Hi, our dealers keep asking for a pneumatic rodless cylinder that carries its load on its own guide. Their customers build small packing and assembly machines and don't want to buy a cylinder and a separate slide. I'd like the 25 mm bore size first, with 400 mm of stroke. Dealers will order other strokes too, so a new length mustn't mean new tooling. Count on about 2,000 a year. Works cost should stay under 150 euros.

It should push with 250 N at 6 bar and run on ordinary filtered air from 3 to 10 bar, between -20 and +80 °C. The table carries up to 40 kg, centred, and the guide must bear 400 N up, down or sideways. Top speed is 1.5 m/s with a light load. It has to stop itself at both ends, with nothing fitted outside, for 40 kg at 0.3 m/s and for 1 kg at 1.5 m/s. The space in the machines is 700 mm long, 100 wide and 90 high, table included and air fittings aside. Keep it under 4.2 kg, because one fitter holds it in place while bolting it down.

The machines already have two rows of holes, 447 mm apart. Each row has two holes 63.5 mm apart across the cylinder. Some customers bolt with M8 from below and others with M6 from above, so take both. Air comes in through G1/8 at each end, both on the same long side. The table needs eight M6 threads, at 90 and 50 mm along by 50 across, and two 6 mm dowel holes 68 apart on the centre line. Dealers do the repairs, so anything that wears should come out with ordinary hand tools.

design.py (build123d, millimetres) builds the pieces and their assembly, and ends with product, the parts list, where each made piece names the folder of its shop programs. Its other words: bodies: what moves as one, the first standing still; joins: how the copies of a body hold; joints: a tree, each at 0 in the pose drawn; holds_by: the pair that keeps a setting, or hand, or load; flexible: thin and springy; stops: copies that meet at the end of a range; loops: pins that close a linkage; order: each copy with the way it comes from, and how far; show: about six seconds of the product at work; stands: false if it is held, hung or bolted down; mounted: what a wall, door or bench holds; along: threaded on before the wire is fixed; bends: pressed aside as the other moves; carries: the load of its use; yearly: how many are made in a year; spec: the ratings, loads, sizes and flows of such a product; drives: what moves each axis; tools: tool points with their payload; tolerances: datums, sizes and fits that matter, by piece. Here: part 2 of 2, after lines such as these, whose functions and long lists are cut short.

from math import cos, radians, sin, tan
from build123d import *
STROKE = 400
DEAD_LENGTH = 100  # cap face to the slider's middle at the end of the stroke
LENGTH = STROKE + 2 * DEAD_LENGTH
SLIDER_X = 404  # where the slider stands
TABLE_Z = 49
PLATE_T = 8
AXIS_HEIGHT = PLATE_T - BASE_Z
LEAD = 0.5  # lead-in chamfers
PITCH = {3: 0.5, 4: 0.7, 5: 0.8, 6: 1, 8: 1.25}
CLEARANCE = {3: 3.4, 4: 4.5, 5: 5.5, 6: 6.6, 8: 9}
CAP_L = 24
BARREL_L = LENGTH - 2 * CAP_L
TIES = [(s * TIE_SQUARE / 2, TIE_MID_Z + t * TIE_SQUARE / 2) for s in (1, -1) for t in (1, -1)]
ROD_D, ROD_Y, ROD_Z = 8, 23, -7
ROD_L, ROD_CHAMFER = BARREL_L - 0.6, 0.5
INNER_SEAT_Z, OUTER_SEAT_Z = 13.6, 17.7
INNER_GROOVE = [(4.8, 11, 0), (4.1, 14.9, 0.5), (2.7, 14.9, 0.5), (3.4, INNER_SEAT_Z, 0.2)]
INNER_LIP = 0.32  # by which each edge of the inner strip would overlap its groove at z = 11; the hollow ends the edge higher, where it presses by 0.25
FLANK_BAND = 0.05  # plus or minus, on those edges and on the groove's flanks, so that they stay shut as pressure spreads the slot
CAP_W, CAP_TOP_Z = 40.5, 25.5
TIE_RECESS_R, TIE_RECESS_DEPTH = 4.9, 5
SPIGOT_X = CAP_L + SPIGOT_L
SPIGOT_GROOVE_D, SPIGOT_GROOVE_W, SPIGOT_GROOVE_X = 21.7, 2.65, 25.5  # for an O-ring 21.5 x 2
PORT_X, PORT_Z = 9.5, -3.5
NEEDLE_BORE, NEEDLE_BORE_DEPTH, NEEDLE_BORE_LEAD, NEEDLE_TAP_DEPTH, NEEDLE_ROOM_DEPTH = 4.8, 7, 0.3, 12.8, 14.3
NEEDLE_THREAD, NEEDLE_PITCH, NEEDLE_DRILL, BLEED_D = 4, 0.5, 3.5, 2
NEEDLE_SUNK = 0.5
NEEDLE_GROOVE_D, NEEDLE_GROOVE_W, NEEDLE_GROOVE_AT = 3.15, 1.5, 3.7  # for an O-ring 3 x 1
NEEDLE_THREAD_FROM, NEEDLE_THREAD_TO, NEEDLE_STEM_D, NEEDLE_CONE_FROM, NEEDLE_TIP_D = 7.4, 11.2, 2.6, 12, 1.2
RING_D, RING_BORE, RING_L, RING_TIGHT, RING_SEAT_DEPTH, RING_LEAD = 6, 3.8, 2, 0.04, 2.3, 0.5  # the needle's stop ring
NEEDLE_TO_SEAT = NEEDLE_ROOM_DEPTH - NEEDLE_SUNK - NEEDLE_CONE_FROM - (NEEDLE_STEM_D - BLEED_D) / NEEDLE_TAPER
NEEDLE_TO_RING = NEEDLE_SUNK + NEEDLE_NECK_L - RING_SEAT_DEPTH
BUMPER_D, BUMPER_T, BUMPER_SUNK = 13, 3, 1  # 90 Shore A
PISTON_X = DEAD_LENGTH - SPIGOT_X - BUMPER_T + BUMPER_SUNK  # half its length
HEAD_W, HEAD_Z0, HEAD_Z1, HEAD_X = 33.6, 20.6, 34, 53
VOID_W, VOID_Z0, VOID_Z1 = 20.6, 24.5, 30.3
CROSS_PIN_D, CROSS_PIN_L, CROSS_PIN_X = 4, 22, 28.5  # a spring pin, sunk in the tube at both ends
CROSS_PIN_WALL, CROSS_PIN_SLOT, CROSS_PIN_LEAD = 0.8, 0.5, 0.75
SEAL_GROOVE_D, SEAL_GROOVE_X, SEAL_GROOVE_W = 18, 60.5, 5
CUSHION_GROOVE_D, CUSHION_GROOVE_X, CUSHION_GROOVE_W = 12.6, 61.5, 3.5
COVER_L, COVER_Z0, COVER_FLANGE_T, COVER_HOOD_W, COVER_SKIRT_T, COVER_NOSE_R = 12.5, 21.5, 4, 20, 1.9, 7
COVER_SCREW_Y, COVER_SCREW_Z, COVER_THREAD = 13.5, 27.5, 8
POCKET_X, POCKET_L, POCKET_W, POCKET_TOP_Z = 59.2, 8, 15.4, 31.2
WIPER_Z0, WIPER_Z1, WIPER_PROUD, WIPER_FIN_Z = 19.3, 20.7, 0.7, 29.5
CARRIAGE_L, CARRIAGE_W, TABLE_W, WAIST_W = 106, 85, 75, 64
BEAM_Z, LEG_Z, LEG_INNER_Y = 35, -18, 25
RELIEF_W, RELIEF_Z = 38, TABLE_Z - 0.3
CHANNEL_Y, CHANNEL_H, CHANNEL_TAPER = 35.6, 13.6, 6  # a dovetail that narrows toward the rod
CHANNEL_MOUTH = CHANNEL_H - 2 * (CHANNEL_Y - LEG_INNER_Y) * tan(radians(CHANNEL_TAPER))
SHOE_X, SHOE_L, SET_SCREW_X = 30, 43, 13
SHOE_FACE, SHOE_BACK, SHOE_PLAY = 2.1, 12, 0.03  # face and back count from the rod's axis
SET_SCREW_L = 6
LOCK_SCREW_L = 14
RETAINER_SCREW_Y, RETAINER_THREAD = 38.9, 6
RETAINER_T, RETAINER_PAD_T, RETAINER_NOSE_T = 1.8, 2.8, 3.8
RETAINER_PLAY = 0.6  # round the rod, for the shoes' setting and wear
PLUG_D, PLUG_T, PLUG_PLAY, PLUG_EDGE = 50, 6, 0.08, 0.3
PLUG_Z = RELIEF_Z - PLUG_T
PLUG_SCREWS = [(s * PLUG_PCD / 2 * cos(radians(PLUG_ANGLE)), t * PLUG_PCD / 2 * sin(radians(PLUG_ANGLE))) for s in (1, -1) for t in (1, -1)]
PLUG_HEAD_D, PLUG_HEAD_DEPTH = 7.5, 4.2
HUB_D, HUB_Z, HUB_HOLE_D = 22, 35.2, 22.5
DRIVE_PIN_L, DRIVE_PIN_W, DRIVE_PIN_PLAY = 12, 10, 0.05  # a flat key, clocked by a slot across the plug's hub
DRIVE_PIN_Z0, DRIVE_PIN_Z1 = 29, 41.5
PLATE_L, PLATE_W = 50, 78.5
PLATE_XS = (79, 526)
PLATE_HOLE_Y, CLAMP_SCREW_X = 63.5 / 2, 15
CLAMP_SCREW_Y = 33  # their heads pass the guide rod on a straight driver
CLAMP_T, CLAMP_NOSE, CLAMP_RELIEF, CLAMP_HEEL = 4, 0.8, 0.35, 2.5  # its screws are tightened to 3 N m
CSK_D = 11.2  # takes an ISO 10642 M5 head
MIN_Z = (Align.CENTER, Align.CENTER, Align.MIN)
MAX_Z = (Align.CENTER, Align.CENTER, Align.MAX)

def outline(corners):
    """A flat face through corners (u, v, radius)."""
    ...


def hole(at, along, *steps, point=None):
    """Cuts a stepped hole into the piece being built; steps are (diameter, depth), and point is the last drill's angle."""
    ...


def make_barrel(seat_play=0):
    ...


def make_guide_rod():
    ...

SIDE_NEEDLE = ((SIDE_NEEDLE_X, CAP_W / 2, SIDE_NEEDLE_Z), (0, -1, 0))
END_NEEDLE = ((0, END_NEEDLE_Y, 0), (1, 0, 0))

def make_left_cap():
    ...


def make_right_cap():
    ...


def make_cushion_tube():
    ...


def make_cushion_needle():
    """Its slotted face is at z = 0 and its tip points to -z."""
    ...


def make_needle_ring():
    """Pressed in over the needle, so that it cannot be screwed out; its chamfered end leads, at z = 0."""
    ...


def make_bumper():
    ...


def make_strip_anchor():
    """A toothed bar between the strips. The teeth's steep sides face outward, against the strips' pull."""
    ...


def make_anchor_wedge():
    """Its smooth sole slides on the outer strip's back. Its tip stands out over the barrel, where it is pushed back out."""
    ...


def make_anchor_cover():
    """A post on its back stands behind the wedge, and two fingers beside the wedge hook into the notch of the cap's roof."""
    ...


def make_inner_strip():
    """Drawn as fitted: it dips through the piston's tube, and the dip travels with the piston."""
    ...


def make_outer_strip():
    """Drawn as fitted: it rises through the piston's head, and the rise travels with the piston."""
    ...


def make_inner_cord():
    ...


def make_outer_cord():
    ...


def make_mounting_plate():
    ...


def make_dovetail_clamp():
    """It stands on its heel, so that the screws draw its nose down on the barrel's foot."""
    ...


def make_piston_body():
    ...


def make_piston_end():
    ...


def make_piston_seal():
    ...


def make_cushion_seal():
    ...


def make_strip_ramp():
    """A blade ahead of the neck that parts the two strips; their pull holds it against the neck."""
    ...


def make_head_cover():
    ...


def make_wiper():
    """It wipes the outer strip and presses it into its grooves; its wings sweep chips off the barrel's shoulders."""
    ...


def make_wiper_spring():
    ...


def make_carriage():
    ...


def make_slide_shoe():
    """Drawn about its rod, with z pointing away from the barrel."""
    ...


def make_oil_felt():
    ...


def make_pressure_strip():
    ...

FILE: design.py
def make_shoe_retainer():
    """Drawn about its rod, with x pointing away from the barrel and z away from the carriage."""
    inner, outer, half, screw_x = LEG_INNER_Y - ROD_Y, CARRIAGE_W / 2 - ROD_Y - 0.4, CHANNEL_H / 2, RETAINER_SCREW_Y - ROD_Y
    with BuildPart() as retainer:
        extrude(outline([(inner, -half, 0.5), (outer - 1.5, -half, 1), (outer + 0.2, 0, 14), (outer - 1.5, half, 1), (inner, half, 0.5)]), RETAINER_T)
        with BuildSketch(Plane.XY.offset(RETAINER_T)):
            with Locations((screw_x - 0.4, 0)):
                Rectangle(6.4, 6)
        extrude(amount=RETAINER_PAD_T - RETAINER_T)
        nose = outline([(inner + 0.2, 0.4 - half, 0), (6.5, 0.4 - half, 0), (screw_x - 3.2, -3, 0), (screw_x - 3.2, 3, 0), (6.5, half - 0.4, 0), (inner + 0.2, half - 0.4, 0)])
        extrude(Plane.XY.offset(RETAINER_T) * nose, RETAINER_NOSE_T - RETAINER_T, taper=5)
        with BuildSketch():  # two keys in the carriage's channel
            with Locations((7.5, CHANNEL_MOUTH / 2 - 0.75), (7.5, 0.75 - CHANNEL_MOUTH / 2)):
                RectangleRounded(9, 1.4, 0.4)
        extrude(amount=-1.2)
        Cone(ROD_D / 2 + RETAINER_PLAY, ROD_D / 2 + RETAINER_PLAY + 0.15, RETAINER_NOSE_T, align=MIN_Z, mode=Mode.SUBTRACT)
        with Locations((screw_x, 0)):
            Hole(CLEARANCE[3] / 2)
    return retainer.part


def make_drive_plug():
    r, hub = (PLUG_D - PLUG_PLAY) / 2, HUB_D / 2
    with BuildPart() as plug:
        with BuildSketch(Plane.XZ):
            Polygon((0, HUB_Z), (hub - LEAD, HUB_Z), (hub, HUB_Z + LEAD), (hub, PLUG_Z),
                    (r - LEAD, PLUG_Z), (r, PLUG_Z + LEAD), (r, RELIEF_Z - PLUG_EDGE), (r - PLUG_EDGE, RELIEF_Z), (0, RELIEF_Z), align=None)
        revolve(axis=Axis.Z)
        with Locations((0, 0, DRIVE_PIN_Z1)):  # the slot that clocks the drive pin
            Box(DRIVE_PIN_L + DRIVE_PIN_PLAY, PLUG_D, DRIVE_PIN_Z1 - HUB_Z, align=MAX_Z, mode=Mode.SUBTRACT)
        with Locations(*[(x, y, RELIEF_Z) for x, y in [(0, 0), *PLUG_SCREWS]]):
            CounterBoreHole(CLEARANCE[4] / 2, PLUG_HEAD_D / 2, PLUG_HEAD_DEPTH)
    return plug.part


def make_drive_pin():
    """Its flanks take the thrust; it floats up, down and sideways in the head's slot, which it finds when the carriage's ends are flush with the head's."""
    with BuildPart() as pin:
        with Locations((0, 0, DRIVE_PIN_Z0)):
            Box(DRIVE_PIN_L, DRIVE_PIN_W, DRIVE_PIN_Z1 - DRIVE_PIN_Z0, align=MIN_Z)
        chamfer(pin.edges().filter_by(Axis.Y), LEAD)
        hole((0, 0, DRIVE_PIN_Z1), (0, 0, -1), (4, DRIVE_PIN_Z1 - DRIVE_PIN_Z0))
    return pin.part


# ================================================================ bought parts
def screw(size, length, head, socket, socket_depth):
    """A screw with a hexagon socket, or a cross recess if socket is None; head is its outline (r, z, radius) from the shank to the top."""
    top, lead = head[-1][1], 0.12 * size
    with BuildPart() as part:
        revolve(Plane.XZ * outline([(0, -length, 0), (size / 2 - lead, -length, 0), (size / 2, lead - length, 0), *head, (0, top, 0)]), Axis.Z)
        with BuildSketch(Plane.XY.offset(top)):
            if socket:
                RegularPolygon(socket / 2, 6, major_radius=False)
            else:
                Rectangle(size, 0.7)
                Rectangle(0.7, size)
        extrude(amount=-socket_depth, mode=Mode.SUBTRACT)
    return part.part


def make_cap_screw():  # ISO 4762 M5 x 30
    return screw(5, 30, [(2.5, 0, 0), (4.25, 0, 0), (4.25, 5, 0.5), (3, 5, 0)], 4, 2.75)


def make_plug_screw():  # ISO 4762 M4 x 8
    return screw(4, 8, [(2, 0, 0), (3.5, 0, 0), (3.5, 4, 0.4), (2.5, 4, 0)], 3, 2.2)


def make_drive_screw():  # ISO 4762 M4 x 12
    return screw(4, 12, [(2, 0, 0), (3.5, 0, 0), (3.5, 4, 0.4), (2.5, 4, 0)], 3, 2.2)


def make_lock_screw():  # ISO 7380-2 M5 x 14
    return screw(5, LOCK_SCREW_L, [(2.5, 0, 0), (5.9, 0, 0), (5.9, 1, 0.4), (4.4, 1, 0), (3.2, 2.75, 2), (2, 2.75, 0)], 3, 2)


def make_set_screw():  # ISO 4026 M4 x 6
    return screw(4, SET_SCREW_L, [(2, 0, 0)], 2, 2.3)


def make_clamp_screw():  # ISO 10642 M5 x 10
    return screw(5, 10, [(2.5, 2.5 - CSK_D / 2, 0), (CSK_D / 2, 0, 0)], 3, 2.2)


def make_cover_screw():  # ISO 7045 M3 x 10
    return screw(3, 10, [(1.5, 0, 0), (2.8, 0, 0), (2.8, 1.2, 0.4), (1.8, 2.4, 1.2), (1, 2.4, 0)], None, 1.5)


def make_retainer_screw():  # ISO 7045 M3 x 8
    return screw(3, 8, [(1.5, 0, 0), (2.8, 0, 0), (2.8, 1.2, 0.4), (1.8, 2.4, 1.2), (1, 2.4, 0)], None, 1.5)


def make_cross_pin():  # ISO 8752 4 x 22
    with BuildPart() as pin:
        Cylinder(CROSS_PIN_D / 2, CROSS_PIN_L)
        chamfer(pin.edges().filter_by(GeomType.CIRCLE), CROSS_PIN_LEAD, CROSS_PIN_WALL / 2)
        Hole(CROSS_PIN_D / 2 - CROSS_PIN_WALL)
        Box(CROSS_PIN_SLOT, CROSS_PIN_D, CROSS_PIN_L, align=(Align.CENTER, Align.MIN, Align.CENTER), mode=Mode.SUBTRACT)
    return pin.part


def o_ring(bore, cord):
    with BuildPart() as ring:
        Torus((bore + cord) / 2, cord / 2)
    return ring.part


# ================================================================ assembly
if __name__ == "__main__":
    barrel, guide_rod, left_cap, right_cap = make_barrel(), make_guide_rod(), make_left_cap(), make_right_cap()
    cushion_tube, needle, bumper, anchor = make_cushion_tube(), make_cushion_needle(), make_bumper(), make_strip_anchor()
    inner_strip, outer_strip, plate, clamp = make_inner_strip(), make_outer_strip(), make_mounting_plate(), make_dovetail_clamp()
    needle_ring, wedge, anchor_cover, inner_cord, outer_cord = make_needle_ring(), make_anchor_wedge(), make_anchor_cover(), make_inner_cord(), make_outer_cord()
    piston_body, piston_end, ramp, felt = make_piston_body(), make_piston_end(), make_strip_ramp(), make_oil_felt()
    piston_seal, cushion_seal = make_piston_seal(), make_cushion_seal()
    cover, wiper, spring = make_head_cover(), make_wiper(), make_wiper_spring()
    carriage, shoe, pressure_strip, retainer = make_carriage(), make_slide_shoe(), make_pressure_strip(), make_shoe_retainer()
    plug, drive_pin, cross_pin = make_drive_plug(), make_drive_pin(), make_cross_pin()
    cap_screw, plug_screw, drive_screw, lock_screw = make_cap_screw(), make_plug_screw(), make_drive_screw(), make_lock_screw()
    set_screw, clamp_screw, cover_screw, retainer_screw = make_set_screw(), make_clamp_screw(), make_cover_screw(), make_retainer_screw()
    cap_ring, needle_seal = o_ring(21.5, 2), o_ring(3, 1)

    half_turn, inward, outward = Rot(0, 0, 180), Rot(0, 90, 0), Rot(0, -90, 0)  # the last two lay z along +x and -x
    left, right = Pos(0, 0, AXIS_HEIGHT), Pos(LENGTH, 0, AXIS_HEIGHT)
    caps = [left, right * half_turn]
    needles = [face * Plane((way * at[0], *at[1:]), z_dir=(-way * along[0], -along[1], 0)).location * Pos(0, 0, -NEEDLE_SUNK) * Rot(0, 0, 60)
               for face, way in ((left, 1), (right, -1)) for at, along in (SIDE_NEEDLE, END_NEEDLE)]
    slider = Pos(SLIDER_X, 0, AXIS_HEIGHT)
    ends = [slider * half_turn, slider]
    legs = [slider * Pos(x, side * ROD_Y, ROD_Z) * Rot(-90 * side, 0, 0) for side in (-1, 1) for x in (-SHOE_X, SHOE_X)]
    leg_ends = [slider * Plane((way * CARRIAGE_L / 2, side * ROD_Y, ROD_Z), x_dir=(0, side, 0), z_dir=(way, 0, 0)).location for side in (-1, 1) for way in (-1, 1)]
    clamps = [Pos(x, 0, PLATE_T) * turn for x in PLATE_XS for turn in (half_turn, Rot(0, 0, 0))]

    assembly = Compound(children=[
        left * Pos(CAP_L, 0, 0) * barrel,  # Barrel-1
        *[left * Pos((LENGTH - ROD_L) / 2, side * ROD_Y, ROD_Z) * inward * guide_rod for side in (-1, 1)],  # Guide rod
        left * left_cap,  # Left cap-1
        right * right_cap,  # Right cap-1
        *[cap * Pos(TIE_RECESS_DEPTH, y, z) * outward * cap_screw for cap in caps for y, z in TIES],  # Cap screw
        *[cap * Pos(SPIGOT_GROOVE_X + SPIGOT_GROOVE_W / 2, 0, 0) * inward * cap_ring for cap in caps],  # Cap O-ring
        *[cap * Pos(SPIGOT_X - BUMPER_SUNK, 0, 0) * inward * cushion_tube for cap in caps],  # Cushion tube
        *[cap * Pos(SPIGOT_X - BUMPER_SUNK, 0, 0) * inward * bumper for cap in caps],  # Bumper
        *[place * needle for place in needles],  # Cushion needle
        *[place * Pos(0, 0, -NEEDLE_GROOVE_AT - NEEDLE_GROOVE_W / 2) * needle_seal for place in needles],  # Needle O-ring
        *[place * Pos(0, 0, NEEDLE_SUNK - RING_SEAT_DEPTH) * needle_ring for place in needles],  # Needle ring
        *[cap * anchor for cap in caps],  # Strip anchor
        *[cap * wedge for cap in caps],  # Anchor wedge
        *[cap * anchor_cover for cap in caps],  # Anchor cover
        left * inner_strip,  # Inner strip-1
        left * outer_strip,  # Outer strip-1
        left * inner_cord,  # Inner cord-1
        left * outer_cord,  # Outer cord-1
        *[Pos(x, 0, PLATE_T) * plate for x in PLATE_XS],  # Mounting plate
        *[place * clamp for place in clamps],  # Dovetail clamp
        *[place * Pos(x, CLAMP_SCREW_Y, CLAMP_T) * clamp_screw for place in clamps for x in (-CLAMP_SCREW_X, CLAMP_SCREW_X)],  # Clamp screw
        slider * piston_body,  # Piston body-1
        *[end * piston_end for end in ends],  # Piston end
        *[end * Pos(SEAL_GROOVE_X, 0, 0) * inward * piston_seal for end in ends],  # Piston seal
        *[end * Pos(CUSHION_GROOVE_X, 0, 0) * inward * cushion_seal for end in ends],  # Cushion seal
        *[end * Pos(CROSS_PIN_X, 0, 0) * Rot(90, 0, 0) * cross_pin for end in ends],  # Cross pin
        *[end * ramp for end in ends],  # Strip ramp
        *[end * cover for end in ends],  # Head cover
        *[end * Pos(HEAD_X + COVER_FLANGE_T, side * COVER_SCREW_Y, COVER_SCREW_Z) * inward * cover_screw for end in ends for side in (1, -1)],  # Cover screw
        *[end * wiper for end in ends],  # Wiper
        *[end * Pos(POCKET_X, 0, WIPER_Z1) * spring for end in ends],  # Wiper spring
        slider * carriage,  # Carriage-1
        *[leg * shoe for leg in legs],  # Slide shoe
        *[slider * Pos(0, side * CHANNEL_Y, ROD_Z) * Rot(90 * side, 0, 0) * felt for side in (-1, 1)],  # Oil felt
        *[leg * Pos(0, 0, SHOE_BACK) * pressure_strip for leg in legs],  # Pressure strip
        *[leg * Pos(0, 0, CARRIAGE_W / 2 - ROD_Y) * lock_screw for leg in legs],  # Lock screw
        *[leg * Pos(x, 0, SHOE_BACK + SET_SCREW_L) * set_screw for leg in legs for x in (-SET_SCREW_X, SET_SCREW_X)],  # Set screw
        *[place * retainer for place in leg_ends],  # Shoe retainer
        *[place * Pos(RETAINER_SCREW_Y - ROD_Y, 0, RETAINER_PAD_T) * retainer_screw for place in leg_ends],  # Retainer screw
        slider * plug,  # Drive plug-1
        slider * drive_pin,  # Drive pin-1
        slider * Pos(0, 0, RELIEF_Z - PLUG_HEAD_DEPTH) * drive_screw,  # Drive screw-1
        *[slider * Pos(x, y, RELIEF_Z - PLUG_HEAD_DEPTH) * plug_screw for x, y in PLUG_SCREWS],  # Plug screw
    ])


# ================================================================ product
def copies(name, *numbers):
    return [f"{name}-{n}" for n in numbers]


def every(**counts):
    return [f"{name.replace('_', ' ')}-{n + 1}" for name, count in counts.items() for n in range(count)]


def made(name, material, finish, **more):
    return {name: {"folder": name.lower().replace(" ", "_"), "material": material, "finish": finish, **more}}


def put(names, way=None, travel=None, **more):
    return {"put": [names] if isinstance(names, str) else names, **({"from": way, "travel": travel} if way else {}), **more}


LEFT, RIGHT, FRONT, BACK, ABOVE, BELOW = [-1, 0, 0], [1, 0, 0], [0, -1, 0], [0, 1, 0], [0, 0, 1], [0, 0, -1]
SIDES = ((1, LEFT, RIGHT), (2, RIGHT, LEFT))  # copy number, the way out, the way in
CAPS = ((1, "Left cap-1"), (2, "Right cap-1"))
TRAVEL = [DEAD_LENGTH - SLIDER_X, LENGTH - DEAD_LENGTH - SLIDER_X]
TABLE_CENTRE = [SLIDER_X, 0, AXIS_HEIGHT + TABLE_Z]
NEEDLE_RANGE = [round(360 * travel / NEEDLE_PITCH) for travel in (-NEEDLE_TO_RING, NEEDLE_TO_SEAT)]
NEEDLES = [(2 * n - 1 + k, cap, [face + way * at[0], at[1], AXIS_HEIGHT + at[2]], [way * along[0], *along[1:]])  # copy number, cap, mouth, the way in
           for (n, cap), face, way in zip(CAPS, (0, LENGTH), (1, -1)) for k, (at, along) in enumerate((SIDE_NEEDLE, END_NEEDLE))]
FLANK_Y = (INNER_GROOVE[0][0] + INNER_GROOVE[1][0]) / 2
FLANKS = {"Barrel": (FLANK_Y, (INNER_GROOVE[0][1] + INNER_GROOVE[1][1]) / 2),  # a point on each of the faces that seal the slot
          "Inner strip": (FLANK_Y + INNER_LIP, (INNER_GROOVE[0][1] + INNER_SEAT_Z) / 2)}


def fine_thread(male, at, along, start, end):
    return {"male": male, "d": NEEDLE_THREAD, "pitch": NEEDLE_PITCH, "from": list(Vector(at) + Vector(along) * start), "to": list(Vector(at) + Vector(along) * end)}


def needle_threads(way):
    return [fine_thread(False, (way * at[0], *at[1:]), (way * along[0], *along[1:]), NEEDLE_BORE_DEPTH, NEEDLE_TAP_DEPTH) for at, along in (SIDE_NEEDLE, END_NEEDLE)]


def cap_steps(n, cap, out, into):
    side_needle, end_needle = 2 * n - 1, 2 * n
    return [
        *({"group": f"sealed needle {k}", "steps": [put(f"Cushion needle-{k}"), put(f"Needle O-ring-{k}", way, 20)]} for k, way in ((side_needle, FRONT), (end_needle, into))),
        {"group": cap, "steps": [put(f"{cap}-1"), put(f"Cushion tube-{n}", into, 15), put(f"Bumper-{n}", into, 40), put(f"Cap O-ring-{n}", into, 45),
                                 put(f"@sealed needle {side_needle}", BACK, 25), put(f"@sealed needle {end_needle}", out, 25),
                                 put(f"Needle ring-{side_needle}", BACK, 8), put(f"Needle ring-{end_needle}", out, 8)]},
        put(f"@{cap}", out, 70),
        put(copies("Cap screw", *range(4 * n - 3, 4 * n + 1)), out, 40),
        put(f"Strip anchor-{n}", out, 35),
        put(f"Anchor wedge-{n}", out, 30),
        put(f"Anchor cover-{n}", out, 30)]


def piston_end_steps(n, out):
    return [
        put(f"Strip ramp-{n}", out, 40),
        {"group": f"piston end {n}", "steps": [put(f"Piston end-{n}"), put(f"Piston seal-{n}", out, 15), put(f"Cushion seal-{n}", out, 12)]},
        put(f"@piston end {n}", out, 40),
        put(f"Cross pin-{n}", FRONT, 30)]


def cover_steps(n, out):
    return [
        {"group": f"cover {n}", "steps": [put(f"Head cover-{n}"), put(f"Wiper spring-{n}", BELOW, 20), put(f"Wiper-{n}", BELOW, 15)]},
        put(f"@cover {n}", out, 20),
        put(copies("Cover screw", 2 * n - 1, 2 * n), out, 20)]


def shoe_steps(n, out, side):
    return [
        {"group": f"shoe {n}", "steps": [put(f"Slide shoe-{n}"), put(f"Pressure strip-{n}", side, 12)]},
        put(f"@shoe {n}", out, 55),
        put(copies("Set screw", 2 * n - 1, 2 * n), side, 15),
        put(f"Lock screw-{n}", side, 20),
        put(f"Shoe retainer-{n}", out, 12),
        put(f"Retainer screw-{n}", out, 15)]


def clamp_steps(n, side):
    return [
        put(copies("Dovetail clamp", n, n + 2), side, 30),
        put(copies("Clamp screw", 2 * n - 1, 2 * n, 2 * n + 3, 2 * n + 4), ABOVE, 30)]


# Supply: filtered air, 3 to 10 bar, to the G1/8 port of each cap from an outside 5/2 valve. There are no cables, boards or sensors.
product = {
    "name": "Rodless pneumatic cylinder with slide guide, bore 25, stroke 400",
    "yearly": 2000,
    "pieces": {
        **made("Barrel", "aluminium 6063-T6", "#8c7757 anodised aluminium", set=True),
        **made("Guide rod", "hardened shaft steel", "chrome"),
        # Gravity die castings, too solid for a pressure die
        **made("Left cap", "aluminium A356", "#6b7073 paint", threads=needle_threads(1)),
        **made("Right cap", "aluminium A356", "#6b7073 paint", threads=needle_threads(-1)),
        **made("Cushion tube", "brass C360", "brass"),
        **made("Cushion needle", "brass C360", "nickel", threads=[fine_thread(True, (0, 0, 0), BELOW, NEEDLE_THREAD_FROM, NEEDLE_THREAD_TO)]),
        **made("Needle ring", "brass C360", "brass"),
        **made("Bumper", "rubber NBR", "black rubber"),
        **made("Strip anchor", "PA6-GF30", "black plastic"),
        **made("Anchor wedge", "acetal (POM)", "black plastic"),
        **made("Anchor cover", "acetal (POM)", "black plastic"),
        # Both strips bend elastically wherever the piston is
        **made("Inner strip", "TPU", "#c9c6bb plastic", set=True),  # 55 Shore D, which spans the slot at 10 bar
        **made("Outer strip", "TPU", "black plastic", set=True),  # 90 Shore A
        **made("Mounting plate", "mild steel S235", "zinc steel"),
        **made("Dovetail clamp", "steel C45", "zinc steel"),
        **made("Piston body", "aluminium 6063-T6", "aluminium"),
        **made("Piston end", "acetal (POM)", "white plastic"),
        **made("Piston seal", "rubber NBR", "black rubber"),
        **made("Cushion seal", "rubber NBR", "black rubber"),
        **made("Strip ramp", "acetal (POM)", "white plastic"),
        **made("Head cover", "PA6-GF30", "black plastic"),
        **made("Wiper", "acetal (POM)", "white plastic"),
        **made("Wiper spring", "stainless steel 304", "stainless steel"),
        **made("Carriage", "aluminium 6063-T6", "#1d1b22 anodised aluminium"),
        **made("Slide shoe", "acetal (POM)", "#1c78c0 plastic"),
        **made("Oil felt", "felt", "grey felt"),
        **made("Pressure strip", "alloy steel 42CrMo4", "zinc steel"),
        **made("Shoe retainer", "PA6-GF30", "black plastic"),
        **made("Drive plug", "free-cutting steel 11SMnPb30", "blackened steel"),
        **made("Drive pin", "free-cutting steel 11SMnPb30", "blackened steel"),
        "Cap screw": {"bought": "ISO4762 M5x30", "finish": "zinc steel"},
        "Plug screw": {"bought": "ISO4762 M4x8", "finish": "zinc steel"},
        "Drive screw": {"bought": "ISO4762 M4x12", "finish": "zinc steel"},
        "Lock screw": {"bought": "flanged button head screw ISO 7380-2 M5 x 14", "material": "steel", "finish": "zinc steel", "grams": 3.2,
                       "threads": [{"male": True, "d": 5, "pitch": PITCH[5], "from": [0, 0, 0], "to": [0, 0, -LOCK_SCREW_L]}]},
        "Set screw": {"bought": "ISO4026 M4x6", "finish": "blackened steel"},
        "Clamp screw": {"bought": "ISO10642 M5x10", "finish": "zinc steel"},
        "Cover screw": {"bought": "ISO7045 M3x10", "finish": "zinc steel"},
        "Retainer screw": {"bought": "ISO7045 M3x8", "finish": "zinc steel"},
        "Cross pin": {"bought": "slotted spring pin ISO 8752 4 x 22, heavy duty", "material": "spring steel", "finish": "oiled spring steel", "grams": 1.3},
        **{name: {"bought": "aramid cord 0.8 mm", "material": "aramid cord", "finish": "#d8c04a plastic", "grams": 0.4, "flexible": True} for name in ("Inner cord", "Outer cord")},
        "Cap O-ring": {"bought": "ORING 21.5x2", "material": "rubber NBR"},
        "Needle O-ring": {"bought": "ORING 3x1", "material": "rubber NBR"},
    },
    "bodies": {
        "cylinder": ["Barrel-1"],
        "piston": every(Piston_body=1, Piston_end=2, Piston_seal=2, Cushion_seal=2, Cross_pin=2, Strip_ramp=2,
                        Head_cover=2, Cover_screw=4, Wiper=2, Wiper_spring=2),
        "carriage": every(Carriage=1, Slide_shoe=4, Oil_felt=2, Pressure_strip=4, Lock_screw=4, Set_screw=8, Shoe_retainer=4, Retainer_screw=4,
                          Drive_plug=1, Drive_pin=1, Drive_screw=1, Plug_screw=4),
        **{f"needle {k}": [f"Cushion needle-{k}", f"Needle O-ring-{k}"] for k, *_ in NEEDLES},
    },
    # All screws go in with a mild threadlocker, and those on plastic are only snugged. Each cord is fused in its strip by the extrusion,
    # and the strips are wedged on the anchors' teeth. No join names these
    "joins": [
        *([f"Guide rod-{n}", "Barrel-1", "crimp"] for n in (1, 2)),
        *([f"Cushion tube-{n}", cap, "press"] for n, cap in CAPS),
        *([f"Bumper-{n}", f"Cushion tube-{n}", "press"] for n in (1, 2)),
        *([f"Needle ring-{k}", cap, "press"] for k, cap, *_ in NEEDLES),
        *([f"Anchor cover-{n}", cap, "snap"] for n, cap in CAPS),
        *([strip, "Barrel-1", "snap"] for strip in ("Inner strip-1", "Outer strip-1")),
        *([f"{name}-{n}", "Piston body-1", "press"] for name in ("Cross pin", "Strip ramp") for n in (1, 2)),
    ],
    "joints": [
        {"name": "stroke", "type": "slide", "on": "cylinder", "moves": "piston", "at": [SLIDER_X, 0, AXIS_HEIGHT], "axis": RIGHT, "range": TRAVEL},
        {"name": "guide", "type": "slide", "on": "cylinder", "moves": "carriage", "at": [SLIDER_X, 0, AXIS_HEIGHT + ROD_Z], "axis": RIGHT},
        *({"name": f"cushion {k}", "type": "screw", "on": "cylinder", "moves": f"needle {k}", "at": at, "axis": axis, "pitch": NEEDLE_PITCH,
           "range": NEEDLE_RANGE, "holds_by": [f"Needle O-ring-{k}", cap]} for k, cap, at, axis in NEEDLES),
    ],
    # The drive pin floats up and down in its slot too
    "loops": [{"between": ["piston", "carriage"], "type": "slot", "at": [SLIDER_X, 0, AXIS_HEIGHT + (VOID_Z1 + HEAD_Z1) / 2], "axis": ABOVE, "along": BACK}],
    "stops": [*({"joint": "stroke", "at": TRAVEL[n - 1], "between": [f"Piston end-{n}", f"Bumper-{n}"]} for n in (1, 2)),
              *({"joint": f"cushion {k}", "at": NEEDLE_RANGE[1], "between": [f"Cushion needle-{k}", cap]} for k, cap, *_ in NEEDLES),
              *({"joint": f"cushion {k}", "at": NEEDLE_RANGE[0], "between": [f"Cushion needle-{k}", f"Needle ring-{k}"]} for k, *_ in NEEDLES)],
    "bends": [*([strand, name] for strand in ("Inner strip-1", "Inner cord-1") for name in every(Strip_ramp=2, Piston_end=2, Piston_body=1, Piston_seal=2)),
              *([strand, name] for strand in ("Outer strip-1", "Outer cord-1") for name in every(Strip_ramp=2, Wiper=2, Head_cover=2, Piston_body=1))],
    "drives": [{"joint": "stroke", "by": ["Barrel-1", "Piston body-1"], "rated": 250, "peak": 420, "speed": 1500}],  # at 6 and at 10 bar
    # Greatest load and greatest speed do not go together. A cushion takes 2.5 J, the 1 kg slider included, so the exhaust throttles
    # are set for 0.35 m/s with 40 kg, 0.65 with 10 kg, 0.9 with 5 kg and 1.5 with 1.2 kg. Beyond that the user fits outside dampers.
    "tools": [{"on": "Carriage-1", "at": TABLE_CENTRE, "payload_kg": 40}],
    "carries": [{"on": ["Carriage-1"], "newtons": 400}],
    "tolerances": {name: {"features": [{"at": [DEAD_LENGTH, side * y, z], "place": FLANK_BAND} for side in (1, -1)]} for name, (y, z) in FLANKS.items()},
    "stands": False,
    "mounted": copies("Mounting plate", 1, 2),
    "order": [
        put("Barrel-1"),
        # The seats' lips are rolled down right after this step
        put(copies("Guide rod", 1, 2), RIGHT, BARREL_L + 5),
        {"group": "piston", "steps": [put("Piston body-1"), *(step for n, out, _ in SIDES for step in piston_end_steps(n, out))]},
        put("@piston", RIGHT, LENGTH - SLIDER_X + PISTON_X),
        # Each cord is already in its strip
        *(put(f"{side} {strand}-1", in_place="threaded") for side in ("Inner", "Outer") for strand in ("strip", "cord")),
        *(step for n, out, _ in SIDES for step in cover_steps(n, out)),
        {"group": "carriage", "steps": [put("Carriage-1"), put(every(Oil_felt=2), LEFT, CARRIAGE_L),
                                        *shoe_steps(1, LEFT, FRONT), *shoe_steps(2, RIGHT, FRONT), *shoe_steps(3, LEFT, BACK), *shoe_steps(4, RIGHT, BACK)]},
        put("@carriage", RIGHT, LENGTH - SLIDER_X + PISTON_X),
        {"group": "drive plug", "steps": [put("Drive plug-1"), put("Drive pin-1", BELOW, 15), put("Drive screw-1", ABOVE, 20)]},
        put("@drive plug", ABOVE, 25),
        put(every(Plug_screw=4), ABOVE, 20),
        *cap_steps(1, "Left cap", LEFT, RIGHT),
        *cap_steps(2, "Right cap", RIGHT, LEFT),
        put(every(Mounting_plate=2), FRONT, PLATE_W),
        *clamp_steps(1, FRONT),
        *clamp_steps(2, BACK),
    ],
    "show": [{"move": {"stroke": TRAVEL[0]}, "seconds": 1.6}, {"move": {"stroke": TRAVEL[1]}, "seconds": 1.8},
             {"move": {"stroke": TRAVEL[0]}, "seconds": 1.4}, {"move": {"stroke": 0}, "seconds": 1.4}],
    "spec": {
        "size": [LENGTH, None, AXIS_HEIGHT + TABLE_Z],
        "grams": 3700,
        "mates": [["Left cap-1", "G1/8"], ["Right cap-1", "G1/8"], ["Carriage-1", "M6"], ["Mounting plate-1", "M8"]],
        "loads": [{"in": "Barrel-1", "bar": 10}],
        "work": [{"drive": "stroke", "by": "fluid", "out": "guide", "travel": STROKE, "newtons": 250, "rated": 295}],  # 6 bar on the bore gives 295 N
        "flows": [{"of": "air", "bar": 10, "in": [port_x, CAP_W / 2 - 3, AXIS_HEIGHT + PORT_Z], "out": [chamber_x, 0, AXIS_HEIGHT], "bore": 4}
                  for port_x, chamber_x in ((PORT_X, SLIDER_X - DEAD_LENGTH), (LENGTH - PORT_X, SLIDER_X + DEAD_LENGTH))],
    },
}
